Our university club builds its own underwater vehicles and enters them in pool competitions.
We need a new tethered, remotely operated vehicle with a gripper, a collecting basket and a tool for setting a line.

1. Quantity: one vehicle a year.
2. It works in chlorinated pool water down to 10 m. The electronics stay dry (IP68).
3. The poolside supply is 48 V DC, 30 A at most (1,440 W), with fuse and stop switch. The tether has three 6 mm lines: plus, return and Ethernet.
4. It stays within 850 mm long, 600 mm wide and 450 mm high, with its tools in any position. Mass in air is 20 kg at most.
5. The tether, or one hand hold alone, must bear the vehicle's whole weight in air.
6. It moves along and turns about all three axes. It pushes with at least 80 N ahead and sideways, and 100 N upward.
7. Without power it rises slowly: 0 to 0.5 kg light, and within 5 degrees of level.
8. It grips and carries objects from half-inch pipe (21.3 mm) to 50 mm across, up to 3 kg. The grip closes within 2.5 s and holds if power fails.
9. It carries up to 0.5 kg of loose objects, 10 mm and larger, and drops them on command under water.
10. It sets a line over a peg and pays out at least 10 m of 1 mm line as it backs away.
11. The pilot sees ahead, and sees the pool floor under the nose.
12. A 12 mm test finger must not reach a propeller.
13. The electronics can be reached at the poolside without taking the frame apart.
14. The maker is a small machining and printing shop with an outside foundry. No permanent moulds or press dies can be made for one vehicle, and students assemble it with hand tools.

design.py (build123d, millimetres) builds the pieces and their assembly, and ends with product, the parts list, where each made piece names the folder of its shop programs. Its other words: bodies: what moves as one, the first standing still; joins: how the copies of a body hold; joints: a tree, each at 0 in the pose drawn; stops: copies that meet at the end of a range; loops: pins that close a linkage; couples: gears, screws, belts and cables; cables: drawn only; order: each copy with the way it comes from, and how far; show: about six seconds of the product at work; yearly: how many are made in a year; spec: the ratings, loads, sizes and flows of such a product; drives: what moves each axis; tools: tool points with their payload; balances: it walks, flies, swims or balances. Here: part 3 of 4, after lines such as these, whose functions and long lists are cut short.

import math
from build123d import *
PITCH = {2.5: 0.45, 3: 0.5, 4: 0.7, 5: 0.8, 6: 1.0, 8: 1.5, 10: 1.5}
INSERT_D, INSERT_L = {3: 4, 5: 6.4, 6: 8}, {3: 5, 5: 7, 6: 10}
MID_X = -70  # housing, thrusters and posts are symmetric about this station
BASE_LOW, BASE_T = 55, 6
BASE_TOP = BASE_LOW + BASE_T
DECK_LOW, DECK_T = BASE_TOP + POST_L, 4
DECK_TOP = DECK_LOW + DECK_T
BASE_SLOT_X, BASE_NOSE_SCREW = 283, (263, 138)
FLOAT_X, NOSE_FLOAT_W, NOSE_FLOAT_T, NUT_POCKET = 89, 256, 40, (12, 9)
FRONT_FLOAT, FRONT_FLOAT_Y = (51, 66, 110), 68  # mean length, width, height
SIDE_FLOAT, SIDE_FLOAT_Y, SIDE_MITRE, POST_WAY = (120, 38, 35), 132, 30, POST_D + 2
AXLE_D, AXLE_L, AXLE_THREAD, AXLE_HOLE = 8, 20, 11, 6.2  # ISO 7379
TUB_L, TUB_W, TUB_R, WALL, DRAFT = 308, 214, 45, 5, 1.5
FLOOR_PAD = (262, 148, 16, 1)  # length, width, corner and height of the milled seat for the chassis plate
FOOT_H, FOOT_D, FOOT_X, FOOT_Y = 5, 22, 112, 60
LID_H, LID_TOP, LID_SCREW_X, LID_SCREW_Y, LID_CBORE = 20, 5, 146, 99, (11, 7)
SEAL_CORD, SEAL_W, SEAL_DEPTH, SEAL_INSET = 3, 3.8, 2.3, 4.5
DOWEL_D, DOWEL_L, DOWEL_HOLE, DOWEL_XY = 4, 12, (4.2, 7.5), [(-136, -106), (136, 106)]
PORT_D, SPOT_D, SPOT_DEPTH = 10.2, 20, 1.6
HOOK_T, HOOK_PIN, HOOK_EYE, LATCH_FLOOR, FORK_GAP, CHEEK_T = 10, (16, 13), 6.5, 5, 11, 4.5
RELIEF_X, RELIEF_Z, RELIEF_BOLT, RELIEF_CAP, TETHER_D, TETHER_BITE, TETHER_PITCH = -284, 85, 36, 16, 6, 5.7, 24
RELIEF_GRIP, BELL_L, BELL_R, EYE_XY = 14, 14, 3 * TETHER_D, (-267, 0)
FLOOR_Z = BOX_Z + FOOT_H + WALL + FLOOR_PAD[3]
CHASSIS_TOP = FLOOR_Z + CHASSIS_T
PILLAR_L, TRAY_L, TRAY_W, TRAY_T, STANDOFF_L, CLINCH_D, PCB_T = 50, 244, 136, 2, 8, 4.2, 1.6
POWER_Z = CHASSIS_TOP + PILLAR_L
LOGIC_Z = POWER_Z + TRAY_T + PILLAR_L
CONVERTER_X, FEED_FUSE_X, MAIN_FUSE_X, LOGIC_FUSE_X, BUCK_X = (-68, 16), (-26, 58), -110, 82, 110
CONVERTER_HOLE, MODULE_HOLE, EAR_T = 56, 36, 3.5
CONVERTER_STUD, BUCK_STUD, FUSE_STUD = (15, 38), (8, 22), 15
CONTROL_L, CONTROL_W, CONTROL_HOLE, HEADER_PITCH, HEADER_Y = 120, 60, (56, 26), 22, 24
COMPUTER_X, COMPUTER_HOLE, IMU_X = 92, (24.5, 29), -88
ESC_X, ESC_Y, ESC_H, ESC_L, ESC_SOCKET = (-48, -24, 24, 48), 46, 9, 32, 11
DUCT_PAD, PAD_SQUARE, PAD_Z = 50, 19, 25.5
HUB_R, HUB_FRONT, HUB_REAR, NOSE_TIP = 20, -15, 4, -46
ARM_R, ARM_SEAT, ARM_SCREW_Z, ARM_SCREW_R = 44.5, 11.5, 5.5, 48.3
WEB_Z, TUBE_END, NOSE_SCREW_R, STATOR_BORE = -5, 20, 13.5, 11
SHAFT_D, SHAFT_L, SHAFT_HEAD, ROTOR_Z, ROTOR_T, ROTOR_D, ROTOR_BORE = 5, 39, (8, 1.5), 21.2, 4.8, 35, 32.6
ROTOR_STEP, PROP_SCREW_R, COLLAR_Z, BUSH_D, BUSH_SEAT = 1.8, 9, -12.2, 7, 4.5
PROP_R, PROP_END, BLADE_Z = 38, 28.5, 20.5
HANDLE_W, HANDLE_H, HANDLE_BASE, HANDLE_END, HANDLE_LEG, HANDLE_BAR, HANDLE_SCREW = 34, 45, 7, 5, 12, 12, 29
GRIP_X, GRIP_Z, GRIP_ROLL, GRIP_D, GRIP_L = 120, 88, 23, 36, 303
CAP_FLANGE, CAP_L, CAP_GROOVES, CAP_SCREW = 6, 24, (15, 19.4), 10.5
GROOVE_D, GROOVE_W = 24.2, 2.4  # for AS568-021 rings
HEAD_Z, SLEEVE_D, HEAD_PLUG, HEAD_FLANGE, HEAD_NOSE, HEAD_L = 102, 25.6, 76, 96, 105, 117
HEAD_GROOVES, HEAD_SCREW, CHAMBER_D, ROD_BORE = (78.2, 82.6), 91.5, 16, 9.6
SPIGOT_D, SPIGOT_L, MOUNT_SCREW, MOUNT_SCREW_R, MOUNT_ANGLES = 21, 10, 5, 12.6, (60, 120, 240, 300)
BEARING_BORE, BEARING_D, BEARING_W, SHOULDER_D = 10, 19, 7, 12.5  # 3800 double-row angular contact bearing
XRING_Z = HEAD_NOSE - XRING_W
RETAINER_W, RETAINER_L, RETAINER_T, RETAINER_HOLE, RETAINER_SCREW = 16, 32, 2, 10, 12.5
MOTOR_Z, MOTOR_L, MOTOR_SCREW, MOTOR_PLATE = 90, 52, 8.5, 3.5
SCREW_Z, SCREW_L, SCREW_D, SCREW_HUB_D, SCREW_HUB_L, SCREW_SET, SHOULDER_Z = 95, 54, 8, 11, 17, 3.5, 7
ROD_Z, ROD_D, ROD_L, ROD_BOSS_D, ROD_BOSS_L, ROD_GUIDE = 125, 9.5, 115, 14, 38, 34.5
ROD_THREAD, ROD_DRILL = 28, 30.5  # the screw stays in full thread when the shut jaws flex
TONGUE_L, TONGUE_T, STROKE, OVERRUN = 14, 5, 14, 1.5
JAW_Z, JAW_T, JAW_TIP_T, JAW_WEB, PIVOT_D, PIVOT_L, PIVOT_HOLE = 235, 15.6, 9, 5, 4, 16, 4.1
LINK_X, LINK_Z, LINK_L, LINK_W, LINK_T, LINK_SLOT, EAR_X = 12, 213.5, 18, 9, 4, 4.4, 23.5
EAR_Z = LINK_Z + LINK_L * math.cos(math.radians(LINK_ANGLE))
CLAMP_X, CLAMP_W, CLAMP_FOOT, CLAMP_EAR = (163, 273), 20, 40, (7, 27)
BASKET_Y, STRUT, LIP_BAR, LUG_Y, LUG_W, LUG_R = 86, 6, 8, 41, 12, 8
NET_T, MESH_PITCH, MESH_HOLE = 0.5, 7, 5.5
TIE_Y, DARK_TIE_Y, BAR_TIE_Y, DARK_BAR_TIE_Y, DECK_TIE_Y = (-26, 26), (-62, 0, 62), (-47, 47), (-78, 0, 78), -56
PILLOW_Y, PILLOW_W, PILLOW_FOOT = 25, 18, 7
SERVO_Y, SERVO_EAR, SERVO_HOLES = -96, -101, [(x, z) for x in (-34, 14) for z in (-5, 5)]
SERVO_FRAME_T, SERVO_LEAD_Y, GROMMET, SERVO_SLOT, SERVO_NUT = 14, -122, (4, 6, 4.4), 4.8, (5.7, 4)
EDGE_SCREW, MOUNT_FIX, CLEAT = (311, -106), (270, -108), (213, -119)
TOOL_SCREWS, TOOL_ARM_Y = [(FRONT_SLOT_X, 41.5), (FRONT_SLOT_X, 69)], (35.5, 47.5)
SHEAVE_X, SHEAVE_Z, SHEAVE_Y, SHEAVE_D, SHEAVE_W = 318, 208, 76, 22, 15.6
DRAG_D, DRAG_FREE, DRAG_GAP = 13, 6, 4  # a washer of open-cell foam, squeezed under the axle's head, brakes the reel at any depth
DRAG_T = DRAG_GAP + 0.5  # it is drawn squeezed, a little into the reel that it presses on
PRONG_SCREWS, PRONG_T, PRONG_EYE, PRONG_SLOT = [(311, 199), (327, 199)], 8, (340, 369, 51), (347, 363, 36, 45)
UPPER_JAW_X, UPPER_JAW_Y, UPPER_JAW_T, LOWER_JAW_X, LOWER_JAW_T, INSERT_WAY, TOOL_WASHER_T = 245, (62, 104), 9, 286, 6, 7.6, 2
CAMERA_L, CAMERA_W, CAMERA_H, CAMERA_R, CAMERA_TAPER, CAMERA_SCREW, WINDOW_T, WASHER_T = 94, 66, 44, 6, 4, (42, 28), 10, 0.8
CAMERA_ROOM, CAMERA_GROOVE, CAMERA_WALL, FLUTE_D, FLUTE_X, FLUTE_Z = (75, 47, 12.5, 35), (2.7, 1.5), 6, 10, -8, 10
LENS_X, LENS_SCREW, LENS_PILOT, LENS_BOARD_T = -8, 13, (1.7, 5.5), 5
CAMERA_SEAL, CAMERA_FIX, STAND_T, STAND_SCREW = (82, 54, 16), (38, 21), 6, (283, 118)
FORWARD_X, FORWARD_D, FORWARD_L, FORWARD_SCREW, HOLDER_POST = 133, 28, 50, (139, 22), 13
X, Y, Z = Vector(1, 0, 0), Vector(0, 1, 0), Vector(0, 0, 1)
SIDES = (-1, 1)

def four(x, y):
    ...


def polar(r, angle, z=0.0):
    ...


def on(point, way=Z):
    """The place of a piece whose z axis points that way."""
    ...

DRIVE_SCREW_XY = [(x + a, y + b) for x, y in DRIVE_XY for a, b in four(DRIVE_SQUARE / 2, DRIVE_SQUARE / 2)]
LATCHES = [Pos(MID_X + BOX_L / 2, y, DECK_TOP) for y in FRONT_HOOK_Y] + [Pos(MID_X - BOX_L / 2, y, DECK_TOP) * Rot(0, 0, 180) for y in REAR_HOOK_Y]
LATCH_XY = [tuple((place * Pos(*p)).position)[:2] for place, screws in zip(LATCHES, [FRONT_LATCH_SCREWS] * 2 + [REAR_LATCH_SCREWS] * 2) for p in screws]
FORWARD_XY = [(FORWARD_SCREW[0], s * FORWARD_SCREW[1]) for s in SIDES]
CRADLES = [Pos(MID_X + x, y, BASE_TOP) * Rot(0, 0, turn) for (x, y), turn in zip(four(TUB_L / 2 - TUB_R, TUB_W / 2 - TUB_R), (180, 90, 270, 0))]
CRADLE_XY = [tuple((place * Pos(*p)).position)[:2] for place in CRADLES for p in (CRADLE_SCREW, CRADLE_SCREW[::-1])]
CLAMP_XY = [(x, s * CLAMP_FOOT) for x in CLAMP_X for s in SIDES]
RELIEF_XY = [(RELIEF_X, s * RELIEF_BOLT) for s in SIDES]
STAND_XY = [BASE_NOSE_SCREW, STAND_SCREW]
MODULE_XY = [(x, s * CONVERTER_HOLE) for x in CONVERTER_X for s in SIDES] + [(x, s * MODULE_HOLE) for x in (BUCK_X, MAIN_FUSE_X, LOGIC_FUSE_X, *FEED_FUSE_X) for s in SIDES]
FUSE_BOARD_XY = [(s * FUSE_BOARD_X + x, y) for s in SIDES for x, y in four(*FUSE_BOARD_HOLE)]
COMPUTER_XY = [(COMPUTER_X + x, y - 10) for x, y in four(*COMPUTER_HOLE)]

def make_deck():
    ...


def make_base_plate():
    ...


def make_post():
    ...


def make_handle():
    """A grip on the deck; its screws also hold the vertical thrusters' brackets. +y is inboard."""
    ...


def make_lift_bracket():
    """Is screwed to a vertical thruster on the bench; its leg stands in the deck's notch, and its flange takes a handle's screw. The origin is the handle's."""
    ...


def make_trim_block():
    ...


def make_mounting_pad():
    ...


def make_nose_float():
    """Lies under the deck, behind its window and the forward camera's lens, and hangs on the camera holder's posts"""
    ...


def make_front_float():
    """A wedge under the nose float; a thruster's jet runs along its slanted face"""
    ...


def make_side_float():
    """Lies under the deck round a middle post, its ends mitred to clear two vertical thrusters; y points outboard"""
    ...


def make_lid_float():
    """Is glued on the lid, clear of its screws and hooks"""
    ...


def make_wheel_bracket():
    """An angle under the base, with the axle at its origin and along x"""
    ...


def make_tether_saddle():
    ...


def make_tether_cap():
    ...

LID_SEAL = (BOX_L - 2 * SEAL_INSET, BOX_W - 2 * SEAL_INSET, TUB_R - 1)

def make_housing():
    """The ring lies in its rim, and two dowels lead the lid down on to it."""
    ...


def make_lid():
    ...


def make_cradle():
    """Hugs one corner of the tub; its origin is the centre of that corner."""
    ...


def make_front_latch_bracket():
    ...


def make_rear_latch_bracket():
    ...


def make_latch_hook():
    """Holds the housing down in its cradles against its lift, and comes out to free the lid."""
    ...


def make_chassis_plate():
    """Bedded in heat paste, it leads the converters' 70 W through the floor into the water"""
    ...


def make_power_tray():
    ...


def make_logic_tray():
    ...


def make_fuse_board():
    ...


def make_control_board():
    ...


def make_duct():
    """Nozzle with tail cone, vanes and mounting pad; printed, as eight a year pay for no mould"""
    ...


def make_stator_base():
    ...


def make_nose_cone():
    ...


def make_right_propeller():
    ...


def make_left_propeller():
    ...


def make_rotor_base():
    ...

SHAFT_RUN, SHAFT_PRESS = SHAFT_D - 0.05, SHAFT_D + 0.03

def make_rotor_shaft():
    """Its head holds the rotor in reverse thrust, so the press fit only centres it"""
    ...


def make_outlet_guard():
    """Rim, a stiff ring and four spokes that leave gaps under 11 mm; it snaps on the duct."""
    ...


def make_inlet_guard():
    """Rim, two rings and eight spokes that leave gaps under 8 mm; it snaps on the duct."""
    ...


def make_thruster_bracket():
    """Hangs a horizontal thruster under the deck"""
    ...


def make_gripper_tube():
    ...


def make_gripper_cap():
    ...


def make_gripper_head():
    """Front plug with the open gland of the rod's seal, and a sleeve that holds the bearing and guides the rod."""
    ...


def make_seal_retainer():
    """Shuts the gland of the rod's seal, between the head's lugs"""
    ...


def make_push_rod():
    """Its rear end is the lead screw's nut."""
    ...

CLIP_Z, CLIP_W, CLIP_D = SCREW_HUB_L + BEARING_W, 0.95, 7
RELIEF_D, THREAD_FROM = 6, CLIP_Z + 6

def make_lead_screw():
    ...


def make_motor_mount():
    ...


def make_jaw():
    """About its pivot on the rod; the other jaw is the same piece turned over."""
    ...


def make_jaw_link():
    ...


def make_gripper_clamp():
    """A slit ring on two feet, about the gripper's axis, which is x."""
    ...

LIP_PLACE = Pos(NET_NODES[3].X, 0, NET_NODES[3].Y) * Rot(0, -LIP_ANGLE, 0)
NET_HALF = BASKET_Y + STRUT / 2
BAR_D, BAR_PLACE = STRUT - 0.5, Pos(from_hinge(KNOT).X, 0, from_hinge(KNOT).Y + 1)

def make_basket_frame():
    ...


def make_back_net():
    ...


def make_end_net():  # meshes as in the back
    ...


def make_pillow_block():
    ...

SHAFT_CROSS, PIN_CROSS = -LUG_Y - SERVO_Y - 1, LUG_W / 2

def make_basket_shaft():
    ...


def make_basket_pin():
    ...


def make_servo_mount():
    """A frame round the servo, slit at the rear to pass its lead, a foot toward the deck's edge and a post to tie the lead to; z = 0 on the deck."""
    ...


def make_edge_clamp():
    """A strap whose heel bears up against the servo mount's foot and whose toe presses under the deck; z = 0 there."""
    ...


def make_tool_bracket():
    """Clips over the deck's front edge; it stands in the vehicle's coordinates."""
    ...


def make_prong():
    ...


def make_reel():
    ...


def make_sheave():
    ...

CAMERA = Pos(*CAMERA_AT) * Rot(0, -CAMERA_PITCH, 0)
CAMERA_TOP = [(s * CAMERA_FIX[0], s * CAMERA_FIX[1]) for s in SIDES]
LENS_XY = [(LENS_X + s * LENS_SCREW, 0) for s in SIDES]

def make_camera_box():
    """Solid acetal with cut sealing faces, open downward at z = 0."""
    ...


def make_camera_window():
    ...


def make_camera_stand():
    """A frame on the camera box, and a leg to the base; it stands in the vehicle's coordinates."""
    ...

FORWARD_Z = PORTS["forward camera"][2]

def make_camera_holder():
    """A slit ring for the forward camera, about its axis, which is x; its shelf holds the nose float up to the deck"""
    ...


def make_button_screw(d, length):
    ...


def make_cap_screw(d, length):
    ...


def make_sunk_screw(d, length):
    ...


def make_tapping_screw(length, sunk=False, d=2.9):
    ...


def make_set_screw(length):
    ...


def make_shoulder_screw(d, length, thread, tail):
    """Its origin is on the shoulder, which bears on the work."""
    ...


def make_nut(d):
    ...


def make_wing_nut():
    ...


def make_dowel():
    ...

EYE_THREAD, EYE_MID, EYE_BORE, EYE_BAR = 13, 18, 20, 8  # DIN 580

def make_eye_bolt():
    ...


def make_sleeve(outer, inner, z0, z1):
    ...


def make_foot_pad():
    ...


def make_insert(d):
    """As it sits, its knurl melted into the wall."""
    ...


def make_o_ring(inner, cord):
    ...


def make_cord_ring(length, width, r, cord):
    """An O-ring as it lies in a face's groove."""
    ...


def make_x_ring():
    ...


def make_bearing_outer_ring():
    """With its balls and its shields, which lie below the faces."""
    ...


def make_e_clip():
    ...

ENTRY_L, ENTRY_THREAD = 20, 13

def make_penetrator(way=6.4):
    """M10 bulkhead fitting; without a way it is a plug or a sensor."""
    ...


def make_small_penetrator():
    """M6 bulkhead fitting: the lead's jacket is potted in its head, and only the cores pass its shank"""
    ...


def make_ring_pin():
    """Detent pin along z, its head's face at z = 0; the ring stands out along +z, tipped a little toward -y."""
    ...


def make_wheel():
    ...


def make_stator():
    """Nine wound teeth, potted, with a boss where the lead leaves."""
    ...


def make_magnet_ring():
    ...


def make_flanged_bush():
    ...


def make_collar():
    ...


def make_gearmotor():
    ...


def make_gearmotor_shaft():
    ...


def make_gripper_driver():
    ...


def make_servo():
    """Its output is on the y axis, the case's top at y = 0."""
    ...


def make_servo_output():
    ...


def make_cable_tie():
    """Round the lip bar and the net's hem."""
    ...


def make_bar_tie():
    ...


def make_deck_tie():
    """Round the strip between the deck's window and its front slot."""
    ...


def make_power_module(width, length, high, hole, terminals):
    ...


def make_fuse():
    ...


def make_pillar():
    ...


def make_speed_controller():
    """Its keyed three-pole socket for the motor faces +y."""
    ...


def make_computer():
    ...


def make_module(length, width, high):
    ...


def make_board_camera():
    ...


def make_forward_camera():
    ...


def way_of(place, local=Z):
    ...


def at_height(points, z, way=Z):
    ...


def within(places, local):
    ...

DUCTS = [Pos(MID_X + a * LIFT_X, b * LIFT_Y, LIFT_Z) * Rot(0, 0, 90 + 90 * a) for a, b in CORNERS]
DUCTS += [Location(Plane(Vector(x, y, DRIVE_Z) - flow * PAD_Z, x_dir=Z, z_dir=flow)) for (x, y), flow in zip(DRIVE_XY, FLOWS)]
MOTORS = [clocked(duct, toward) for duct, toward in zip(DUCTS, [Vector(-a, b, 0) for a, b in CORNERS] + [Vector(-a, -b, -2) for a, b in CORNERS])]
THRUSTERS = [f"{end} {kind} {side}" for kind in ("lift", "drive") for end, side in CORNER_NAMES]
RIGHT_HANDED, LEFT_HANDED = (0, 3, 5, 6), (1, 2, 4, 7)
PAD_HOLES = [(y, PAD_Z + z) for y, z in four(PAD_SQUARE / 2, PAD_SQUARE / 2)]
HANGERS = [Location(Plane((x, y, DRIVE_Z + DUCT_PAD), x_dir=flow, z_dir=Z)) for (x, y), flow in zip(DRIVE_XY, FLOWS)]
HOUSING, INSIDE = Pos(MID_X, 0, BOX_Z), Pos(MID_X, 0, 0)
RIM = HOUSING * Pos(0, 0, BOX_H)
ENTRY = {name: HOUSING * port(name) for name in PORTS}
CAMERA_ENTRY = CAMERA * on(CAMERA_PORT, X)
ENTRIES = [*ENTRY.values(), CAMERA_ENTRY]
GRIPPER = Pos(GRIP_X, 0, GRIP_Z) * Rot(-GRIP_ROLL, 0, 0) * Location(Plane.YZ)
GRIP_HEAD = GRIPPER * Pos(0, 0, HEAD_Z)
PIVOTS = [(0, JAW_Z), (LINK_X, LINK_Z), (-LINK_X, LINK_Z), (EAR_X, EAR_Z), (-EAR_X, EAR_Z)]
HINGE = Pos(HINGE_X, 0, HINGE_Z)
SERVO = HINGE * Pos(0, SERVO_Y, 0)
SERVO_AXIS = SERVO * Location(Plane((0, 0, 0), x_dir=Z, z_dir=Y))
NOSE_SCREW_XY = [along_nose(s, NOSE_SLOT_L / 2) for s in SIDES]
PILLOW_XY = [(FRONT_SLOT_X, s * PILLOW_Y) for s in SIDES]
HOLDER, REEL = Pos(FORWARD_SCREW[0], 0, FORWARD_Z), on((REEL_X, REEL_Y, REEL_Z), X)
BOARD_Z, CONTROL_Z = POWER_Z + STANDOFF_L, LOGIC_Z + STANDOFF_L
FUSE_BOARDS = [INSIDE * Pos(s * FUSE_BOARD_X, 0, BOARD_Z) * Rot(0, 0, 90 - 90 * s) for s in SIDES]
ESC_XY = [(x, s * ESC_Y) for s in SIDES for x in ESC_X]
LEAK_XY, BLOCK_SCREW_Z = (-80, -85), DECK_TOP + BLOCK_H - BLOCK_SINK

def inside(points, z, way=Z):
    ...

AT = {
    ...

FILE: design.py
    "Slot screw": at_height(NOSE_SCREW_XY, DECK_TOP) + [Pos(BASE_NOSE_SCREW[0], -BASE_NOSE_SCREW[1], BASE_TOP)],
    "Slot nut": [on((BASE_NOSE_SCREW[0], -BASE_NOSE_SCREW[1], BASE_LOW), -Z)],
    "Wing nut": [Pos(x, y, DECK_LOW) * Rot(0, 0, -45) * Rot(180, 0, 0) for x, y in NOSE_SCREW_XY],
    "Deck tie": [Pos(0, DECK_TIE_Y, DECK_LOW) * Rot(180, 0, 0)],
    "Nose float": [Pos(0, 0, DECK_LOW)],
    "Front float": [Pos(FLOAT_X, s * FRONT_FLOAT_Y, DECK_LOW - NOSE_FLOAT_T - FRONT_FLOAT[2] / 2) * Rot(90 - 90 * s, 0, 0) for s in SIDES],
    "Side float": [Pos(MID_X, s * SIDE_FLOAT_Y, DECK_LOW) * Rot(0, 0, 90 - 90 * s) for s in SIDES],
    "Tether saddle": [Pos(RELIEF_X, 0, RELIEF_Z)],
    "Tether cap": [Pos(RELIEF_X, 0, RELIEF_Z) * Rot(180, 0, 0)],
    "Tether screw": at_height(RELIEF_XY, RELIEF_Z + RELIEF_CAP),
    "Eye bolt": [Pos(*EYE_XY, BASE_LOW) * Rot(180, 0, 0)],
    "Eye nut": [Pos(*EYE_XY, BASE_TOP)],
    # housing
    "Foot pad": inside(four(FOOT_X, FOOT_Y), BASE_TOP),
    "Housing": [HOUSING],
    "Lid": [RIM],
    "Lid ring": [RIM * Pos(0, 0, -SEAL_DEPTH / 2)],
    "Lid dowel": within([RIM], at_height(DOWEL_XY, -DOWEL_L / 2)),
    "Lid screw": within([RIM], at_height(four(LID_SCREW_X, LID_SCREW_Y), LID_H - LID_CBORE[1])),
    "Lid float": [RIM * Pos(0, 0, LID_H)],
    "Cradle": CRADLES,
    "Cradle screw": at_height(CRADLE_XY, BASE_TOP + 5),
    "Front latch bracket": LATCHES[:2],
    "Rear latch bracket": LATCHES[2:],
    "Latch screw": at_height(LATCH_XY, DECK_TOP + LATCH_FLOOR),
    "Latch nut": at_height(LATCH_XY, DECK_LOW, -Z),
    "Latch hook": within(LATCHES, [Pos(0, HOOK_T / 2, 0) * Rot(90, 0, 0)]),
    "Ring pin": [place * Pos(HOOK_PIN[0], s * (FORK_GAP / 2 + CHEEK_T), HOOK_PIN[1]) * Rot(0, 0, 90 + 90 * s) * Rot(90, 0, 0) for place, s in zip(LATCHES, (-1, -1, 1, 1))],
    "Penetrator": [place for name, place in ENTRY.items() if name not in ("vent", "pressure")],
    "Vent plug": [ENTRY["vent"]],
    "Pressure sensor": [ENTRY["pressure"]],
    "Camera penetrator": [CAMERA_ENTRY],
    "Penetrator ring": within(ENTRIES, [Pos(0, 0, 0.58)]),
    "Penetrator nut": within(ENTRY.values(), [on((0, 0, SPOT_DEPTH - WALL), -Z)]) + [CAMERA_ENTRY * on((0, 0, -CAMERA_WALL), -Z)],
    # electronics
    "Chassis plate": [INSIDE * Pos(0, 0, FLOOR_Z)],
    "Converter": inside([(x, 0) for x in CONVERTER_X], CHASSIS_TOP),
    "Logic converter": inside([(BUCK_X, 0)], CHASSIS_TOP),
    "Main fuse": inside([(MAIN_FUSE_X, 0)], CHASSIS_TOP),
    "Feed fuse": inside([(x, 0) for x in FEED_FUSE_X], CHASSIS_TOP),
    "Logic fuse": inside([(LOGIC_FUSE_X, 0)], CHASSIS_TOP),
    "Converter screw": inside(MODULE_XY, CHASSIS_TOP + EAR_T),
    "Pillar": inside(four(FOOT_X, FOOT_Y), CHASSIS_TOP) + inside(four(FOOT_X, FOOT_Y), POWER_Z + TRAY_T),
    "Power tray": [INSIDE * Pos(0, 0, POWER_Z)],
    "Logic tray": [INSIDE * Pos(0, 0, LOGIC_Z)],
    "Tray screw": inside(four(FOOT_X, FOOT_Y), LOGIC_Z + TRAY_T),
    "Standoff": inside(FUSE_BOARD_XY, POWER_Z) + inside(four(*CONTROL_HOLE), LOGIC_Z),
    "Board screw": inside(FUSE_BOARD_XY, BOARD_Z + PCB_T) + inside(four(*CONTROL_HOLE), CONTROL_Z + PCB_T),
    "Fuse board": FUSE_BOARDS,
    "Control board": [INSIDE * Pos(0, 0, CONTROL_Z)],
    "Speed controller": [INSIDE * Pos(x, y, POWER_Z + TRAY_T) * Rot(0, 0, 180 * (y < 0)) for x, y in ESC_XY],
    "Servo regulator": inside([(0, -ESC_Y)], POWER_Z + TRAY_T),
    "Computer": inside([(COMPUTER_X, 0)], CONTROL_Z),
    "Computer standoff": inside(COMPUTER_XY, LOGIC_Z),
    "Computer screw": inside(COMPUTER_XY, CONTROL_Z + PCB_T),
    "Inertial sensor": inside([(IMU_X, 0)], LOGIC_Z + TRAY_T),
    "Leak probe": inside([LEAK_XY], FLOOR_Z - FLOOR_PAD[3]),
    # thrusters
    "Duct": DUCTS,
    "Duct insert": within(DUCTS, [on((DUCT_PAD, y, z), X) for y, z in PAD_HOLES]),
    "Thruster screw": within(DUCTS, [on((DUCT_PAD + HANDLE_LEG, y, z), X) for y, z in PAD_HOLES]),
    "Duct screw": within(DUCTS, [on(polar(ARM_SCREW_R, a, ARM_SCREW_Z), polar(1, a)) for a in range(0, 360, 90)]),
    "Outlet guard": DUCTS,
    "Inlet guard": DUCTS,
    "Stator base": MOTORS,
    "Stator": MOTORS,
    "Sleeve bearing": within(MOTORS, [on((0, 0, WEB_Z), -Z), Pos(0, 0, TUBE_END)]),
    "Nose cone": MOTORS,
    "Nose insert": within(MOTORS, [on(polar(NOSE_SCREW_R, a, HUB_FRONT), -Z) for a in (135, 315)]),
    "Nose screw": within(MOTORS, [on(polar(NOSE_SCREW_R, a, HUB_FRONT - 5), -Z) for a in (135, 315)]),
    "Rotor base": within(MOTORS, [Pos(0, 0, ROTOR_Z)]),
    "Rotor shaft": within(MOTORS, [Pos(0, 0, ROTOR_Z + ROTOR_T - SHAFT_L)]),
    "Magnet ring": MOTORS,
    "Collar": within(MOTORS, [Pos(0, 0, COLLAR_Z) * Rot(0, 0, 225)]),
    "Collar screw": within(MOTORS, [on(polar(SHAFT_RUN / 2 + 3, 225, COLLAR_Z + 3), polar(1, 225))]),
    "Right propeller": [MOTORS[k] for k in RIGHT_HANDED],
    "Left propeller": [MOTORS[k] for k in LEFT_HANDED],
    "Propeller screw": within(MOTORS, [Pos(s * PROP_SCREW_R, 0, PROP_END) for s in SIDES]),
    "Thruster bracket": HANGERS,
    "Bracket insert": at_height(DRIVE_SCREW_XY, DECK_LOW),
    "Hanger screw": at_height(DRIVE_SCREW_XY, DECK_TOP),
    # gripper
    "Gripper cap": [GRIPPER],
    "Gripper tube": [GRIPPER * Pos(0, 0, CAP_FLANGE)],
    "Gripper head": [GRIP_HEAD],
    "Gripper ring": [GRIPPER * Pos(0, 0, z + GROOVE_W / 2) for z in (*CAP_GROOVES, *(HEAD_Z + g for g in HEAD_GROOVES))],
    "Rod seal": [GRIP_HEAD * Pos(0, 0, XRING_Z + 0.1)],
    "Seal retainer": [GRIP_HEAD * Pos(0, 0, HEAD_NOSE)],
    "Retainer screw": [GRIP_HEAD * Pos(0, s * RETAINER_SCREW, HEAD_NOSE + RETAINER_T) for s in SIDES],
    "Tube screw": [GRIPPER * on((s * GRIP_D / 2, 0, z), s * X) for z in (CAP_SCREW, HEAD_Z + HEAD_SCREW) for s in SIDES],
    "Gripper penetrator": [GRIPPER * on((0, 0, 0), -Z)],
    "Small penetrator ring": [GRIPPER * on((0, 0, -0.58), -Z)],
    "Gearmotor": [GRIPPER * Pos(0, 0, MOTOR_Z)],
    "Gearmotor shaft": [GRIPPER * Pos(0, 0, MOTOR_Z)],
    "Gripper driver": [GRIPPER * Pos(0, 0, MOTOR_Z - MOTOR_L - 3)],
    "Motor mount": [GRIPPER * Pos(0, 0, MOTOR_Z)],
    "Motor screw": [GRIPPER * Pos(s * MOTOR_SCREW, 0, MOTOR_Z + MOTOR_PLATE) for s in SIDES],
    "Mount screw": [GRIP_HEAD * on(polar(MOUNT_SCREW_R, a, MOUNT_SCREW), polar(1, a)) for a in MOUNT_ANGLES],
    "Lead screw": [GRIPPER * Pos(0, 0, SCREW_Z)],
    "Hub screw": [GRIPPER * on((0, 5.5, SCREW_Z + SCREW_SET), Y)],
    "Bearing inner ring": [GRIP_HEAD * Pos(0, 0, SPIGOT_L)],
    "Bearing outer ring": [GRIP_HEAD * Pos(0, 0, SPIGOT_L)],
    "Bearing clip": [GRIPPER * Pos(0, 0, SCREW_Z + CLIP_Z)],
    "Push rod": [GRIPPER * Pos(0, 0, ROD_Z)],
    "Guide screw": [GRIPPER * on((0, ROD_BOSS_D / 2, ROD_Z + ROD_GUIDE), Y)],
    "Jaw": [GRIPPER * Pos(0, 0, JAW_Z) * Rot(0, 0, a) for a in (0, 180)],
    "Jaw link": [GRIPPER * Location(Plane((s * (LINK_X + EAR_X) / 2, -LINK_T / 2, (LINK_Z + EAR_Z) / 2), x_dir=(s * (EAR_X - LINK_X), 0, EAR_Z - LINK_Z), z_dir=Y)) for s in (1, -1)],
    "Pivot screw": [GRIPPER * on((x, -PIVOT_L / 2, z), Y) for x, z in PIVOTS] + [on((SHEAVE_X, SHEAVE_Y, SHEAVE_Z), -Y)],
    "Pivot nut": [GRIPPER * on((x, -PIVOT_L / 2, z), -Y) for x, z in PIVOTS],
    "Gripper clamp": [Pos(x, 0, GRIP_Z) for x in CLAMP_X],
    "Clamp screw": at_height(CLAMP_XY, BASE_TOP + 5),
    "Pinch screw": [on((x, CLAMP_EAR[0], GRIP_Z + CLAMP_EAR[1]), Y) for x in CLAMP_X] + [HOLDER * on((0, 6, -22), Y)],
    "Pinch nut": [on((x, -CLAMP_EAR[0], GRIP_Z + CLAMP_EAR[1]), -Y) for x in CLAMP_X] + [HOLDER * on((0, -6, -22), -Y)],
    # basket
    "Basket frame": [HINGE],
    "Back net": [HINGE],
    "End net": [HINGE * Pos(0, y, 0) * Rot(90, 0, 0) for y in (-NET_HALF, NET_HALF + NET_T)],
    "Cable tie": [HINGE * LIP_PLACE * Pos(0, y, 0) for y in TIE_Y],
    "Dark tie": [HINGE * LIP_PLACE * Pos(0, y, 0) for y in DARK_TIE_Y],
    "Bar tie": [HINGE * BAR_PLACE * Pos(0, y, 0) for y in BAR_TIE_Y],
    "Dark bar tie": [HINGE * BAR_PLACE * Pos(0, y, 0) for y in DARK_BAR_TIE_Y],
    "Pillow block": [HINGE * Pos(0, s * PILLOW_Y, 0) for s in SIDES],
    "Pillow screw": at_height(PILLOW_XY, DECK_TOP + PILLOW_FOOT),
    "Pillow nut": at_height(PILLOW_XY, DECK_LOW, -Z),
    "Basket shaft": [SERVO_AXIS * Pos(0, 0, 1)],
    "Basket pin": [HINGE * Location(Plane((0, LUG_Y + PIN_CROSS, 0), x_dir=Z, z_dir=-Y))],
    "Lug screw": [HINGE * Pos(0, s * LUG_Y, LUG_R - 1) for s in SIDES],
    "Servo": [SERVO],
    "Servo output": [SERVO_AXIS],
    "Servo screw": [HINGE * on((x, SERVO_EAR + 2.5, z), Y) for x, z in SERVO_HOLES],
    "Servo nut": [HINGE * Pos(x, SERVO_EAR - SERVO_FRAME_T + SERVO_NUT[1], z) * Rot(90, 0, 0) for x, z in SERVO_HOLES],
    "Servo mount": [Pos(0, 0, DECK_TOP)],
    "Edge clamp": [Pos(0, 0, DECK_LOW)],
    "Edge screw": at_height([EDGE_SCREW], DECK_TOP + 4),
    "Edge nut": at_height([EDGE_SCREW], DECK_LOW - 12, -Z),
    "Large insert": [on((*MOUNT_FIX, DECK_TOP), -Z), Pos(*CLEAT, DECK_TOP + 18), on((*TOOL_SCREWS[1], DECK_TOP), -Z), *at_height(FORWARD_XY, DECK_LOW)],
    "Short screw": [on((*MOUNT_FIX, DECK_LOW), -Z), Pos(*CLEAT, DECK_TOP + 19), *at_height(FORWARD_XY, DECK_TOP)],
    "Cleat washer": [Pos(*CLEAT, DECK_TOP + 18)],
    # line tool and cameras
    "Tool bracket": [Pos()],
    "Tool screw": [Pos(*TOOL_SCREWS[0], DECK_TOP + 5), on((*TOOL_SCREWS[1], DECK_LOW - LOWER_JAW_T - TOOL_WASHER_T), -Z)],
    "Tool washer": at_height(TOOL_SCREWS[1:], DECK_LOW - LOWER_JAW_T, -Z),
    "Tool nut": at_height(TOOL_SCREWS[:1], DECK_LOW, -Z),
    "Sheave insert": [on((SHEAVE_X, SHEAVE_Y, SHEAVE_Z), -Y)],
    "Sheave": [on((SHEAVE_X, SHEAVE_Y - 0.3, SHEAVE_Z), -Y)],
    "Prong": [Pos()],
    "Prong screw": [on((x, TOOL_ARM_Y[0] - PRONG_T, z), -Y) for x, z in PRONG_SCREWS],
    "Reel": [REEL],
    "Reel insert": [REEL],
    "Drag washer": [REEL * Pos(0, 0, AXLE_L - DRAG_T)],
    "Camera box": [CAMERA],
    "Camera window": [CAMERA * Pos(0, 0, -WINDOW_T)],
    "Window ring": [CAMERA * Pos(0, 0, CAMERA_GROOVE[1] / 2)],
    "Window washer": within([CAMERA], at_height(four(*CAMERA_SCREW), -WINDOW_T, -Z)),
    "Window screw": within([CAMERA], at_height(four(*CAMERA_SCREW), -WINDOW_T - WASHER_T, -Z)),
    "Camera insert": within([CAMERA], at_height(four(*CAMERA_SCREW), 0, -Z) + at_height(CAMERA_TOP, CAMERA_H)),
    "Down camera": [CAMERA * Pos(LENS_X, 0, CAMERA_ROOM[3])],
    "Lens screw": within([CAMERA], at_height(LENS_XY, CAMERA_ROOM[3] - LENS_BOARD_T, -Z)),
    "Camera stand": [Pos()],
    "Camera screw": within([CAMERA], at_height(CAMERA_TOP, CAMERA_H + STAND_T)),

    "Stand screw": at_height(STAND_XY, BASE_TOP + 5),
    "Camera holder": [HOLDER],
    "Forward camera": [on((FORWARD_X, 0, FORWARD_Z), X)],
}


def copies(name, part):
    return [place * part for place in AT[name]]


if __name__ == "__main__":
    assembly = Compound(children=[
        *copies("Base plate", make_base_plate()),  # Base plate
        *copies("Deck", make_deck()),  # Deck
        *copies("Post", make_post()),  # Post
        *copies("Deck screw", make_button_screw(5, 16)),  # Deck screw
        *copies("Base screw", make_button_screw(5, 16)),  # Base screw
        *copies("Foot screw", make_button_screw(5, 20)),  # Foot screw
        *copies("Wheel bracket", make_wheel_bracket()),  # Wheel bracket
        *copies("Bracket screw", make_button_screw(5, 8)),  # Bracket screw
        *copies("Wheel", make_wheel()),  # Wheel
        *copies("Axle", make_shoulder_screw(AXLE_D, AXLE_L, 6, AXLE_THREAD)),  # Axle
        *copies("Axle nut", make_nut(6)),  # Axle nut
        *copies("Handle", make_handle()),  # Handle
        *copies("Handle screw", make_button_screw(5, 25)),  # Handle screw
        *copies("Handle nut", make_nut(5)),  # Handle nut
        *copies("Lift bracket", make_lift_bracket()),  # Lift bracket
        *copies("Trim block", make_trim_block()),  # Trim block
        *copies("Light trim block", make_trim_block()),  # Light trim block
        *copies("Long trim screw", make_sunk_screw(4, 30)),  # Long trim screw
        *copies("Trim screw", make_sunk_screw(4, 20)),  # Trim screw
        *copies("Short trim screw", make_sunk_screw(4, 14)),  # Short trim screw
        *copies("Trim nut", make_nut(4)),  # Trim nut
        *copies("Mounting pad", make_mounting_pad()),  # Mounting pad
        *copies("Pad screw", make_button_screw(4, 14)),  # Pad screw
        *copies("Pad nut", make_nut(4)),  # Pad nut
        *copies("Slot screw", make_button_screw(5, 14)),  # Slot screw
        *copies("Slot nut", make_nut(5)),  # Slot nut
        *copies("Wing nut", make_wing_nut()),  # Wing nut
        *copies("Deck tie", make_deck_tie()),  # Deck tie
        *copies("Nose float", make_nose_float()),  # Nose float
        *copies("Front float", make_front_float()),  # Front float
        *copies("Side float", make_side_float()),  # Side float
        *copies("Tether saddle", make_tether_saddle()),  # Tether saddle
        *copies("Tether cap", make_tether_cap()),  # Tether cap
        *copies("Tether screw", make_cap_screw(5, 45)),  # Tether screw
        *copies("Eye bolt", make_eye_bolt()),  # Eye bolt
        *copies("Eye nut", make_nut(6)),  # Eye nut
        *copies("Foot pad", make_foot_pad()),  # Foot pad
        *copies("Housing", make_housing()),  # Housing
        *copies("Lid", make_lid()),  # Lid
        *copies("Lid ring", make_cord_ring(*LID_SEAL, SEAL_CORD)),  # Lid ring
        *copies("Lid dowel", make_dowel()),  # Lid dowel
        *copies("Lid screw", make_cap_screw(6, 25)),  # Lid screw
        *copies("Lid float", make_lid_float()),  # Lid float
        *copies("Cradle", make_cradle()),  # Cradle
        *copies("Cradle screw", make_button_screw(5, 10)),  # Cradle screw
        *copies("Front latch bracket", make_front_latch_bracket()),  # Front latch bracket
        *copies("Rear latch bracket", make_rear_latch_bracket()),  # Rear latch bracket
        *copies("Latch screw", make_button_screw(5, 16)),  # Latch screw
        *copies("Latch nut", make_nut(5)),  # Latch nut
        *copies("Latch hook", make_latch_hook()),  # Latch hook
        *copies("Ring pin", make_ring_pin()),  # Ring pin
        *copies("Penetrator", make_penetrator()),  # Penetrator
        *copies("Vent plug", make_penetrator(0)),  # Vent plug
        *copies("Pressure sensor", make_penetrator(0)),  # Pressure sensor
        *copies("Camera penetrator", make_penetrator()),  # Camera penetrator
        *copies("Penetrator ring", make_o_ring(11, 1.5)),  # Penetrator ring
        *copies("Penetrator nut", make_nut(10)),  # Penetrator nut
        *copies("Chassis plate", make_chassis_plate()),  # Chassis plate
        *copies("Converter", make_power_module(58, 100, 27, CONVERTER_HOLE, four(*CONVERTER_STUD))),  # Converter
        *copies("Logic converter", make_power_module(30, 60, 19, MODULE_HOLE, four(*BUCK_STUD))),  # Logic converter
        *copies("Main fuse", make_fuse()),  # Main fuse
        *copies("Feed fuse", make_fuse()),  # Feed fuse
        *copies("Logic fuse", make_fuse()),  # Logic fuse
        *copies("Converter screw", make_button_screw(4, 8)),  # Converter screw
        *copies("Pillar", make_pillar()),  # Pillar
        *copies("Power tray", make_power_tray()),  # Power tray
        *copies("Logic tray", make_logic_tray()),  # Logic tray
        *copies("Tray screw", make_button_screw(4, 8)),  # Tray screw
        *copies("Standoff", make_sleeve(CLINCH_D, 3, 0, STANDOFF_L)),  # Standoff
        *copies("Board screw", make_button_screw(3, 6)),  # Board screw
        *copies("Fuse board", make_fuse_board()),  # Fuse board
        *copies("Control board", make_control_board()),  # Control board
        *copies("Speed controller", make_speed_controller()),  # Speed controller
        *copies("Servo regulator", make_module(20, 30, ESC_H)),  # Servo regulator
        *copies("Computer", make_computer()),  # Computer
        *copies("Computer standoff", make_sleeve(CLINCH_D, 2.5, 0, STANDOFF_L)),  # Computer standoff
        *copies("Computer screw", make_button_screw(2.5, 6)),  # Computer screw
        *copies("Inertial sensor", make_module(20, 27, 4.5)),  # Inertial sensor
        *copies("Leak probe", make_module(20, 8, 4.5)),  # Leak probe
        *copies("Duct", make_duct()),  # Duct
        *copies("Duct insert", make_insert(3)),  # Duct insert
        *copies("Thruster screw", make_cap_screw(3, 16)),  # Thruster screw
        *copies("Duct screw", make_tapping_screw(13, sunk=True)),  # Duct screw
        *copies("Outlet guard", make_outlet_guard()),  # Outlet guard
        *copies("Inlet guard", make_inlet_guard()),  # Inlet guard
        *copies("Stator base", make_stator_base()),  # Stator base
        *copies("Stator", make_stator()),  # Stator
        *copies("Sleeve bearing", make_flanged_bush()),  # Sleeve bearing
        *copies("Nose cone", make_nose_cone()),  # Nose cone
        *copies("Nose insert", make_insert(3)),  # Nose insert
        *copies("Nose screw", make_cap_screw(3, 10)),  # Nose screw
        *copies("Rotor base", make_rotor_base()),  # Rotor base
        *copies("Rotor shaft", make_rotor_shaft()),  # Rotor shaft
        *copies("Magnet ring", make_magnet_ring()),  # Magnet ring
        *copies("Collar", make_collar()),  # Collar
        *copies("Collar screw", make_set_screw(3)),  # Collar screw
        *copies("Right propeller", make_right_propeller()),  # Right propeller
        *copies("Left propeller", make_left_propeller()),  # Left propeller
        *copies("Propeller screw", make_button_screw(3, 6)),  # Propeller screw
        *copies("Thruster bracket", make_thruster_bracket()),  # Thruster bracket
        *copies("Bracket insert", make_insert(3)),  # Bracket insert
        *copies("Hanger screw", make_sunk_screw(3, 10)),  # Hanger screw
        *copies("Gripper cap", make_gripper_cap()),  # Gripper cap
        *copies("Gripper tube", make_gripper_tube()),  # Gripper tube
        *copies("Gripper head", make_gripper_head()),  # Gripper head
        *copies("Gripper ring", make_o_ring(23.52, 1.78)),  # Gripper ring
        *copies("Rod seal", make_x_ring()),  # Rod seal
        *copies("Seal retainer", make_seal_retainer()),  # Seal retainer
        *copies("Retainer screw", make_button_screw(3, 6)),  # Retainer screw
        *copies("Tube screw", make_sunk_screw(3, 8)),  # Tube screw
        *copies("Gripper penetrator", make_small_penetrator()),  # Gripper penetrator
        *copies("Small penetrator ring", make_o_ring(6.8, 1.5)),  # Small penetrator ring
        *copies("Gearmotor", make_gearmotor()),  # Gearmotor
        *copies("Gearmotor shaft", make_gearmotor_shaft()),  # Gearmotor shaft
        *copies("Gripper driver", make_gripper_driver()),  # Gripper driver
        *copies("Motor mount", make_motor_mount()),  # Motor mount
        *copies("Motor screw", make_cap_screw(3, 8)),  # Motor screw
        *copies("Mount screw", make_set_screw(5)),  # Mount screw
        *copies("Lead screw", make_lead_screw()),  # Lead screw
        *copies("Hub screw", make_set_screw(4)),  # Hub screw
        *copies("Bearing inner ring", make_sleeve(SHOULDER_D, BEARING_BORE, 0, BEARING_W)),  # Bearing inner ring
        *copies("Bearing outer ring", make_bearing_outer_ring()),  # Bearing outer ring
        *copies("Bearing clip", make_e_clip()),  # Bearing clip
        *copies("Push rod", make_push_rod()),  # Push rod
        *copies("Guide screw", make_cap_screw(3, 6)),  # Guide screw
        *copies("Jaw", make_jaw()),  # Jaw
        *copies("Jaw link", make_jaw_link()),  # Jaw link
        *copies("Pivot screw", make_shoulder_screw(PIVOT_D, PIVOT_L, 3, 6)),  # Pivot screw
        *copies("Pivot nut", make_nut(3)),  # Pivot nut
        *copies("Gripper clamp", make_gripper_clamp()),  # Gripper clamp
        *copies("Clamp screw", make_button_screw(5, 10)),  # Clamp screw
        *copies("Pinch screw", make_cap_screw(4, 20)),  # Pinch screw
        *copies("Pinch nut", make_nut(4)),  # Pinch nut
        *copies("Basket frame", make_basket_frame()),  # Basket frame
        *copies("Back net", make_back_net()),  # Back net
        *copies("End net", make_end_net()),  # End net
        *copies("Cable tie", make_cable_tie()),  # Cable tie
        *copies("Dark tie", make_cable_tie()),  # Dark tie
        *copies("Bar tie", make_bar_tie()),  # Bar tie
        *copies("Dark bar tie", make_bar_tie()),  # Dark bar tie
        *copies("Pillow block", make_pillow_block()),  # Pillow block
        *copies("Pillow screw", make_button_screw(5, 20)),  # Pillow screw
        *copies("Pillow nut", make_nut(5)),  # Pillow nut
        *copies("Basket shaft", make_basket_shaft()),  # Basket shaft
        *copies("Basket pin", make_basket_pin()),  # Basket pin
        *copies("Lug screw", make_button_screw(3, 14)),  # Lug screw
        *copies("Servo", make_servo()),  # Servo
        *copies("Servo output", make_servo_output()),  # Servo output
        *copies("Servo screw", make_button_screw(3, 20)),  # Servo screw
        *copies("Servo nut", make_nut(3)),  # Servo nut
        *copies("Servo mount", make_servo_mount()),  # Servo mount
        *copies("Edge clamp", make_edge_clamp()),  # Edge clamp
        *copies("Edge screw", make_button_screw(5, 30)),  # Edge screw
        *copies("Edge nut", make_nut(5)),  # Edge nut
        *copies("Large insert", make_insert(5)),  # Large insert
        *copies("Short screw", make_button_screw(5, 10)),  # Short screw
        *copies("Cleat washer", make_sleeve(10, 5.3, 0, 1)),  # Cleat washer
        *copies("Tool bracket", make_tool_bracket()),  # Tool bracket
        *copies("Tool screw", make_button_screw(5, 18)),  # Tool screw
        *copies("Tool washer", make_sleeve(15, 5.3, 0, TOOL_WASHER_T)),  # Tool washer
        *copies("Tool nut", make_nut(5)),  # Tool nut
        *copies("Sheave insert", make_insert(3)),  # Sheave insert
        *copies("Sheave", make_sheave()),  # Sheave
        *copies("Prong", make_prong()),  # Prong
        *copies("Prong screw", make_tapping_screw(16)),  # Prong screw
        *copies("Reel", make_reel()),  # Reel
        *copies("Reel insert", make_insert(6)),  # Reel insert
        *copies("Drag washer", make_sleeve(DRAG_D, AXLE_D, 0, DRAG_T)),  # Drag washer
        *copies("Camera box", make_camera_box()),  # Camera box
        *copies("Camera window", make_camera_window()),  # Camera window
        *copies("Window ring", make_cord_ring(*CAMERA_SEAL, 2)),  # Window ring
        *copies("Window washer", make_sleeve(9, 3.2, 0, WASHER_T)),  # Window washer
        *copies("Window screw", make_cap_screw(3, 16)),  # Window screw
        *copies("Camera insert", make_insert(3)),  # Camera insert
        *copies("Down camera", make_board_camera()),  # Down camera
        *copies("Lens screw", make_tapping_screw(9.5, d=2.2)),  # Lens screw
        *copies("Camera stand", make_camera_stand()),  # Camera stand
        *copies("Camera screw", make_button_screw(3, 10)),  # Camera screw
        *copies("Stand screw", make_button_screw(5, 10)),  # Stand screw
        *copies("Camera holder", make_camera_holder()),  # Camera holder
        *copies("Forward camera", make_forward_camera()),  # Forward camera
    ])


# ---------------------------------------------------------------- parts list
# Screws and nuts are A4 stainless, rings NBR 70. Nuts have nylon inserts; set screws, and screws in tapped metal, get medium threadlocker.
# Screws in inserts go in dry. The window's are drawn to 0.2 N m, which is 6 MPa under their washers.
STANDARD = {
    "DIN6799 7": ["Bearing clip"],
    "INSERT M3x5": ["Duct insert", "Nose insert", "Bracket insert", "Sheave insert", "Camera insert"],
    "ISO10511 M3": ["Pivot nut", "Servo nut"],
    "ISO10511 M4": ["Trim nut", "Pad nut", "Pinch nut"],
    "ISO7040 M5": ["Handle nut", "Slot nut", "Latch nut", "Pillow nut", "Edge nut", "Tool nut"],
    "ISO7040 M6": ["Axle nut", "Eye nut"],
    "ISO10642 M3x10": ["Hanger screw"],
    "ISO10642 M3x8": ["Tube screw"],
    "ISO10642 M4x14": ["Short trim screw"],
    "ISO10642 M4x20": ["Trim screw"],
    "ISO10642 M4x30": ["Long trim screw"],
    "ISO2338 4x12": ["Lid dowel"],
    "ISO4026 M3x3": ["Collar screw"],
    "ISO4026 M3x4": ["Hub screw"],
    "ISO4026 M3x5": ["Mount screw"],
    "ISO4035 M10": ["Penetrator nut"],
    "ISO4762 M3x10": ["Nose screw"],
    "ISO4762 M3x16": ["Thruster screw", "Window screw"],
    "ISO4762 M3x6": ["Guide screw"],
    "ISO4762 M3x8": ["Motor screw"],
    "ISO4762 M4x20": ["Pinch screw"],
    "ISO4762 M5x45": ["Tether screw"],
    "ISO4762 M6x25": ["Lid screw"],
    "ISO7089 M5": ["Cleat washer"],
    "ISO7380 M2.5x6": ["Computer screw"],
    "ISO7380 M3x10": ["Camera screw"],
    "ISO7380 M3x14": ["Lug screw"],
    "ISO7380 M3x20": ["Servo screw"],
    "ISO7380 M3x6": ["Board screw", "Propeller screw", "Retainer screw"],
    "ISO7380 M4x14": ["Pad screw"],
    "ISO7380 M4x8": ["Converter screw", "Tray screw"],
    "ISO7380 M5x10": ["Cradle screw", "Clamp screw", "Short screw", "Stand screw"],
    "ISO7380 M5x14": ["Slot screw"],
    "ISO7380 M5x16": ["Deck screw", "Base screw", "Latch screw"],
    "ISO7380 M5x18": ["Tool screw"],
    "ISO7380 M5x20": ["Foot screw", "Pillow screw"],
    "ISO7380 M5x25": ["Handle screw"],
    "ISO7380 M5x30": ["Edge screw"],
    "ISO7380 M5x8": ["Bracket screw"],
    "ORING 11x1.5": ["Penetrator ring"],
    "ORING 23.52x1.78": ["Gripper ring"],
    "ORING 6.8x1.5": ["Small penetrator ring"],
    "STANDOFF M2.5x8": ["Computer standoff"],
    "STANDOFF M3x8": ["Standoff"],
    "TAPPING 2.2x9.5": ["Lens screw"],
    "TAPPING 2.9x16": ["Prong screw"],
}
BLACK_SCREWS = ("Pad screw", "Hanger screw", "Prong screw", "Tube screw")
MADE = {
    ("aluminium 5052-H32", "#f2b513 paint"): ["Deck"],
    ("aluminium 6061-T6", "black anodised"): ["Base plate", "Post", "Gripper tube", "Gripper cap", "Gripper head", "Seal retainer", "Jaw link", "Basket shaft", "Basket pin"],
    ("aluminium 6061-T6", "aluminium"): ["Chassis plate", "Rotor base", "Sheave"],
    ("aluminium 6061-T6", "nickel"): ["Light trim block"],
    ("aluminium 5052-H32", "aluminium"): ["Power tray", "Logic tray"],
    ("aluminium 6061-T6", "#9b9d9f paint"): ["Lid"],
    ("aluminium A356", "#c4c5c0 paint"): ["Housing"],
    ("mild steel S235", "nickel"): ["Trim block"],
    ("stainless steel 316", "stainless steel"): ["Wheel bracket", "Rotor shaft", "Lead screw"],
    ("phosphor bronze", "bronze"): ["Push rod"],
    ("acetal (POM)", "black plastic"): ["Mounting pad", "Latch hook"],
    ("foam", "black plastic"): ["Nose float", "Front float", "Side float", "Lid float"],  # rigid closed-cell PVC foam of 100 kg/m3
    ("acrylic", "clear"): ["Camera window"],
    ("acetal (POM)", "#dedcd6 plastic"): ["Camera box"],
    ("fabric", "#7fae35 plastic"): ["Back net", "End net"],  # polyethylene mesh, cut from plain sheet
    ("FR4", "green plastic"): ["Fuse board", "Control board"],
    ("PA12", "#f0bb45 plastic"): ["Front latch bracket", "Rear latch bracket"],
    ("PA12", "#8a7428 plastic"): ["Right propeller", "Left propeller"],
    ("PA12", "#18203a plastic"): ["Camera stand"],
    ("PA12", "black plastic"): [
        "Handle", "Lift bracket", "Tether saddle", "Tether cap", "Cradle", "Duct", "Outlet guard", "Inlet guard", "Stator base", "Nose cone", "Thruster bracket", "Motor mount", "Jaw",
        "Gripper clamp", "Basket frame", "Pillow block", "Servo mount", "Edge clamp", "Tool bracket", "Prong", "Reel", "Camera holder"],
}


def thread(male, d, start, end, pitch=None):
    return {"male": male, "d": d, "pitch": pitch or PITCH[d], "from": list(start), "to": list(end)}


def standard(name, size):
    if size.startswith("ORING"):
        return {"bought": size, "material": "rubber NBR"}
    if size.startswith("INSERT"):
        return {"bought": size}
    return {"bought": size, "material": "stainless steel 316", "finish": "blackened steel" if name in BLACK_SCREWS else "stainless steel"}


def bought(name, material, finish, grams, *threads):
    return {"bought": name, "material": material, "finish": finish, "grams": grams, **({"threads": list(threads)} if threads else {})}


ENTRY_M10 = thread(True, 10, (0, 0, 0), (0, 0, -ENTRY_THREAD))
MOTOR, GEARMOTOR = "frameless outer-rotor brushless motor 2812, potted, 12 V 205 W", "brushed DC gear motor 25 x 52, 34:1, 12 V 6 A"
SERVO_NAME = "waterproof servo 40 x 20, 25 teeth, 7.4 V 2 N m"
BEARING = "double-row angular contact ball bearing 3800-2Z, 10 x 19 x 7, static rating 1.4 kN"
BOUGHT = {
    "Wheel": bought("wheel 50 x 24, bore 8, solid rubber tread", "PA6", "#4a4b4e plastic", 52),
    "Axle": bought("shoulder screw ISO 7379 8 x 20, M6", "stainless steel 316", "blackened steel", 15, thread(True, 6, (0, 0, 0), (0, 0, -AXLE_THREAD))),
    "Pivot screw": bought("shoulder screw 4 x 16, M3", "stainless steel 316", "stainless steel", 2.7, thread(True, 3, (0, 0, 0), (0, 0, -6))),
    "Duct screw": bought("countersunk tapping screw ISO 7050 ST2.9 x 13", "stainless steel 316", "stainless steel", 0.6, thread(True, 2.9, (0, 0, -1.3), (0, 0, -13), -1.1)),
    "Large insert": bought("heat-set insert M5 x 7, knurl 7.1, for a 6.4 hole", "brass C360", "brass", 0.9, thread(False, 5, (0, 0, 0), (0, 0, -INSERT_L[5]))),
    "Reel insert": bought("heat-set insert M6 x 10, knurl 8.7, for an 8 hole", "brass C360", "brass", 2.4, thread(False, 6, (0, 0, 0), (0, 0, -INSERT_L[6]))),
    "Eye bolt": bought("eye bolt DIN 580 M6", "stainless steel 316", "stainless steel", 50, thread(True, 6, (0, 0, 0), (0, 0, -EYE_THREAD))),
    "Wing nut": bought("wing nut M5, nylon", "PA6", "#f2b513 plastic", 1.2, thread(False, 5, (0, 0, 0), (0, 0, 7))),
    "Tool washer": bought("heavy washer DIN 7349 M5, 5.3 x 15 x 2", "stainless steel 316", "stainless steel", 2.4),
    "Window washer": bought("large washer ISO 7093 M3, 3.2 x 9 x 0.8", "stainless steel 316", "stainless steel", 0.35),
    "Bearing inner ring": bought(BEARING, "bearing steel 100Cr6", "steel", 2.4),
    "Bearing outer ring": bought(BEARING, "bearing steel 100Cr6", "steel", 5.6),
    "Foot pad": bought("self-adhesive pad 24 x 3, closed-cell EPDM foam", "foam", "black rubber", 0.3),
    "Drag washer": bought(f"washer {AXLE_D} x {DRAG_D}, of open-cell silicone foam {DRAG_FREE} thick when free", "foam", "black rubber", 0.1),
    "Lid ring": bought("O-ring 302 x 3, NBR 70", "rubber NBR", "black rubber", 8),
    "Window ring": bought("O-ring 76 x 2, NBR 70", "rubber NBR", "black rubber", 1),
    "Rod seal": bought("X-ring size 204, 9.12 x 3.53, NBR 70", "rubber NBR", "black rubber", 0.5),
    "Ring pin": bought("detent pin 5 x 20 with ring", "stainless steel 316", "stainless steel", 8),
    "Penetrator": bought("cable penetrator M10 for one lead, compression seal", "aluminium 6061-T6", "black anodised", 10, ENTRY_M10),
    "Camera penetrator": bought("cable penetrator M10, compression seal, red", "aluminium 6061-T6", "#8e2420 paint", 10, ENTRY_M10),
    "Vent plug": bought("vent and vacuum test plug M10", "aluminium 6061-T6", "#8e2420 paint", 12, ENTRY_M10),
    "Pressure sensor": bought("pressure sensor 30 bar in an M10 bulkhead, I2C, 3.3 V", "aluminium 6061-T6", "#8e2420 paint", 14, ENTRY_M10),
    "Gripper penetrator": bought("cable penetrator M6", "aluminium 6061-T6", "black anodised", 3, thread(True, 6, (0, 0, 0), (0, 0, -8))),
    "Converter": bought("DC-DC converter 48 V to 12 V 900 W, baseplate cooled, limited to 75 A, current read by PMBus", "aluminium 6061-T6", "aluminium", 390),
    "Logic converter": bought("DC-DC converter 48 V to 5 V 30 W, current limited", "aluminium 6061-T6", "aluminium", 95),
    "Main fuse": bought("bolt-down fuse 30 A 58 V in its holder", "PBT-GF30", "black plastic", 45),
    "Feed fuse": bought("bolt-down fuse 80 A 32 V in its holder", "PBT-GF30", "black plastic", 45),
    "Logic fuse": bought("blade fuse 2 A 58 V in a bolt-down holder", "PBT-GF30", "black plastic", 30),
    "Pillar": bought("hexagon pillar M4 x 50, male-female", "aluminium 6061-T6", "aluminium", 5.7, thread(True, 4, (0, 0, 0), (0, 0, -10)), thread(False, 4, (0, 0, PILLAR_L), (0, 0, PILLAR_L - 10))),
    "Speed controller": bought("reversible brushless speed controller 7-26 V 30 A, with a keyed three-pole motor socket", "FR4", "#1f4f9e plastic", 17),
    "Servo regulator": bought("step-down regulator module 12 V to 7.4 V 5 A", "FR4", "black plastic", 12),
    "Computer": bought("single-board computer 85 x 56, 5 V 7 W", "FR4", "green plastic", 52),
    "Inertial sensor": bought("nine-axis inertial sensor module, I2C, 3.3 V", "FR4", "#1f4f9e plastic", 3),
    "Leak probe": bought("leak sensor probe, self-adhesive", "FR4", "#1f4f9e plastic", 1),
    "Stator": bought(MOTOR, "electrical steel M270-35A", "copper", 52),
    "Magnet ring": bought(MOTOR, "mild steel S235", "black paint", 35),  # epoxy coated
    "Sleeve bearing": bought("flanged polymer sleeve bearing 5 x 7 x 5", "acetal (POM)", "white plastic", 0.2),
    "Collar": bought("shaft collar DIN 705 5 x 10 x 6", "stainless steel 316", "stainless steel", 2.6, thread(False, 3, (5, 0, 3), (SHAFT_D / 2, 0, 3))),
    "Gearmotor": bought(GEARMOTOR, "mild steel S235", "zinc steel", 98, *[thread(False, 3, (s * MOTOR_SCREW, 0, 0), (s * MOTOR_SCREW, 0, -6)) for s in SIDES]),
    "Gearmotor shaft": bought(GEARMOTOR, "steel C45", "steel", 2),
    "Gripper driver": bought("brushed motor driver module with adjustable current cut-out, 9-18 V 6 A", "FR4", "green plastic", 4),
    "Servo": bought(SERVO_NAME, "PA6-GF30", "#2a2a2c plastic", 66),
    "Servo output": bought(SERVO_NAME, "stainless steel 316", "stainless steel", 3),
    **{name: bought("cable tie 3.6 mm", "PA6", "white plastic", 0.3) for name in ("Cable tie", "Bar tie", "Deck tie")},
    **{name: bought("cable tie 3.6 mm, black", "PA6", "black plastic", 0.3) for name in ("Dark tie", "Dark bar tie")},
    "Down camera": bought("USB board camera 32 x 32 with four red lamps, 5 V 1.5 W", "FR4", "black plastic", 22),
    "Forward camera": bought("underwater USB camera 28 x 50, wide-angle lens, 5 V 1 W", "aluminium 6061-T6", "black anodised", 60),
}
PIECES = {name: {"folder": name.lower().replace(" ", "_"), "material": material, "finish": finish} for (material, finish), names in MADE.items() for name in names}
PIECES |= {name: standard(name, size) for size, names in STANDARD.items() for name in names} | BOUGHT
PIECES["Lead screw"]["threads"] = [thread(True, SCREW_D, (0, 0, THREAD_FROM), (0, 0, SCREW_L))]
PIECES["Push rod"]["threads"] = [thread(False, SCREW_D, (0, 0, 0), (0, 0, ROD_THREAD))]


# ---------------------------------------------------------------- what moves, what holds
def ids(name, *which):
    """The copies of a piece, counted from 0; all of them if none is named."""
    return [f"{name}-{k + 1}" for k in (which or range(len(AT[name])))]


def share(name, k, among=8):
    """Which copies of a piece belong to one of so many like units."""
    each = len(AT[name]) // among
    return range(k * each, (k + 1) * each)


def propeller(k):
    return ("Right propeller", RIGHT_HANDED.index(k)) if k in RIGHT_HANDED else ("Left propeller", LEFT_HANDED.index(k))


ROTOR_PIECES = ("Rotor base", "Rotor shaft", "Magnet ring", "Collar", "Collar screw", "Propeller screw")
TIES = ("Cable tie", "Dark tie", "Bar tie", "Dark bar tie")
BODIES = {
    "frame": ids("Base plate"),
    **{f"{name} rotor": [c for piece in ROTOR_PIECES for c in ids(piece, *share(piece, k))] + ids(*propeller(k)) for k, name in enumerate(THRUSTERS)},
    "lead screw": ["Lead screw-1", "Gearmotor shaft-1", "Hub screw-1", "Bearing inner ring-1", "Bearing clip-1"],
    "push rod": ["Push rod-1", "Guide screw-1", "Pivot screw-1", "Pivot nut-1"],
    "far jaw": ["Jaw-1", "Pivot screw-4", "Pivot nut-4"],
    "near jaw": ["Jaw-2", "Pivot screw-5", "Pivot nut-5"],
    "far link": ["Jaw link-1"],
    "near link": ["Jaw link-2"],
    "basket": [c for piece in ("Basket frame", "Back net", "End net", *TIES, "Basket shaft", "Basket pin", "Lug screw", "Servo output") for c in ids(piece)],
    **{f"wheel {k + 1}": ids("Wheel", k) for k in range(4)},
    "reel": ["Reel-1"],
    "sheave": ["Sheave-1"],
}


def joined(name, to, how, which=None):
    """Each copy to the copy of another piece that it is shared out to."""
    return [[c, f"{to}-{k * len(AT[to]) // len(AT[name]) + 1}", how] for k, c in enumerate(ids(name)) if which is None or k in which]


JOINS = [
    *joined("Duct insert", "Duct", "press"), *joined("Nose insert", "Stator base", "press"), *joined("Sleeve bearing", "Stator base", "press"),
    *joined("Stator", "Stator base", "glue"), *joined("Rotor shaft", "Rotor base", "press"), *joined("Magnet ring", "Rotor base", "glue"),
    *joined("Outlet guard", "Duct", "snap"), *joined("Inlet guard", "Duct", "snap"), *joined("Bracket insert", "Thruster bracket", "press"),
    *joined("Standoff", "Power tray", "press", range(8)), *joined("Standoff", "Logic tray", "press", range(8, 12)), *joined("Computer standoff", "Logic tray", "press"),
    *joined("Speed controller", "Power tray", "glue"), ["Servo regulator-1", "Power tray-1", "glue"],  # on thermal tape
    *joined("Front float", "Nose float", "glue"), *joined("Side float", "Deck", "glue"), *joined("Lid float", "Lid", "glue"), *joined("Foot pad", "Base plate", "glue"),
    ["Inertial sensor-1", "Logic tray-1", "glue"], ["Leak probe-1", "Housing-1", "glue"],  # on adhesive tape
    *joined("Lid dowel", "Housing", "press"), *joined("Camera insert", "Camera box", "press"), ["Sheave insert-1", "Tool bracket-1", "press"], ["Reel insert-1", "Tool bracket-1", "press"],
    *[[insert, piece + "-1", "press"] for insert, piece in zip(ids("Large insert"), ("Servo mount", "Servo mount", "Tool bracket", "Camera holder", "Camera holder"))],
    *[[pin, bracket, "snap"] for pin, bracket in zip(ids("Ring pin"), ids("Front latch bracket") + ids("Rear latch bracket"))],  # by their sprung balls
    *joined("Gripper clamp", "Gripper tube", "clamp"), ["Camera holder-1", "Forward camera-1", "clamp"],
    ["Gripper driver-1", "Gearmotor-1", "solder"],
    ["Back net-1", "Basket frame-1", "sew"], *joined("End net", "Basket frame", "sew"),  # the nets are laced to the struts with twine
    *[join for tie in TIES for join in joined(tie, "Basket frame", "tie")], ["Deck tie-1", "Deck-1", "tie"],
]


def hinge(name, moves, place, way=Z, on_body="frame", **more):
    return {"name": name, "type": "hinge", "on": on_body, "moves": moves, "at": list(place.position), "axis": list(way_of(place, way)), **more}


PIVOT_AT = [GRIPPER * Pos(x, 0, z) for x, z in PIVOTS]
JOINTS = [
    *[hinge(name, f"{name} rotor", duct) for name, duct in zip(THRUSTERS, DUCTS)],
    {"name": "gripper", "type": "slide", "on": "frame", "moves": "push rod", "at": list(PIVOT_AT[0].position), "axis": list(X), "range": [0, STROKE]},
    hinge("lead screw", "lead screw", AT["Lead screw"][0]),
    hinge("far jaw", "far jaw", PIVOT_AT[0], Y, "push rod"), hinge("near jaw", "near jaw", PIVOT_AT[0], -Y, "push rod"),
    hinge("far link", "far link", PIVOT_AT[1], Y), hinge("near link", "near link", PIVOT_AT[2], -Y),
    hinge("basket", "basket", HINGE, Y, range=[0, 120]),
    *[hinge(f"wheel {k + 1}", f"wheel {k + 1}", place) for k, place in enumerate(AT["Wheel"])],
    hinge("reel", "reel", REEL, holds_by=["Drag washer-1", "Reel-1"]), hinge("sheave", "sheave", AT["Sheave"][0]),
]
DRIVES = [
    *[{"joint": name, "by": ids("Stator", k) + ids("Magnet ring", k), "rated": 0.35, "peak": 0.5, "speed": 17400} for k, name in enumerate(THRUSTERS)],
    # 300 rpm on a lead of 1.5. The driver cuts out at 0.33 N m: 380 to 510 N on the rod at a friction of 0.15 to 0.1, and 90 to 120 N at the tips
    {"joint": "gripper", "by": ["Gearmotor-1", "Gearmotor shaft-1"], "rated": 250, "peak": 500, "speed": 7.5},
    {"joint": "basket", "by": ["Servo-1", "Servo output-1"], "rated": 0.7, "peak": 2, "speed": 300},
]
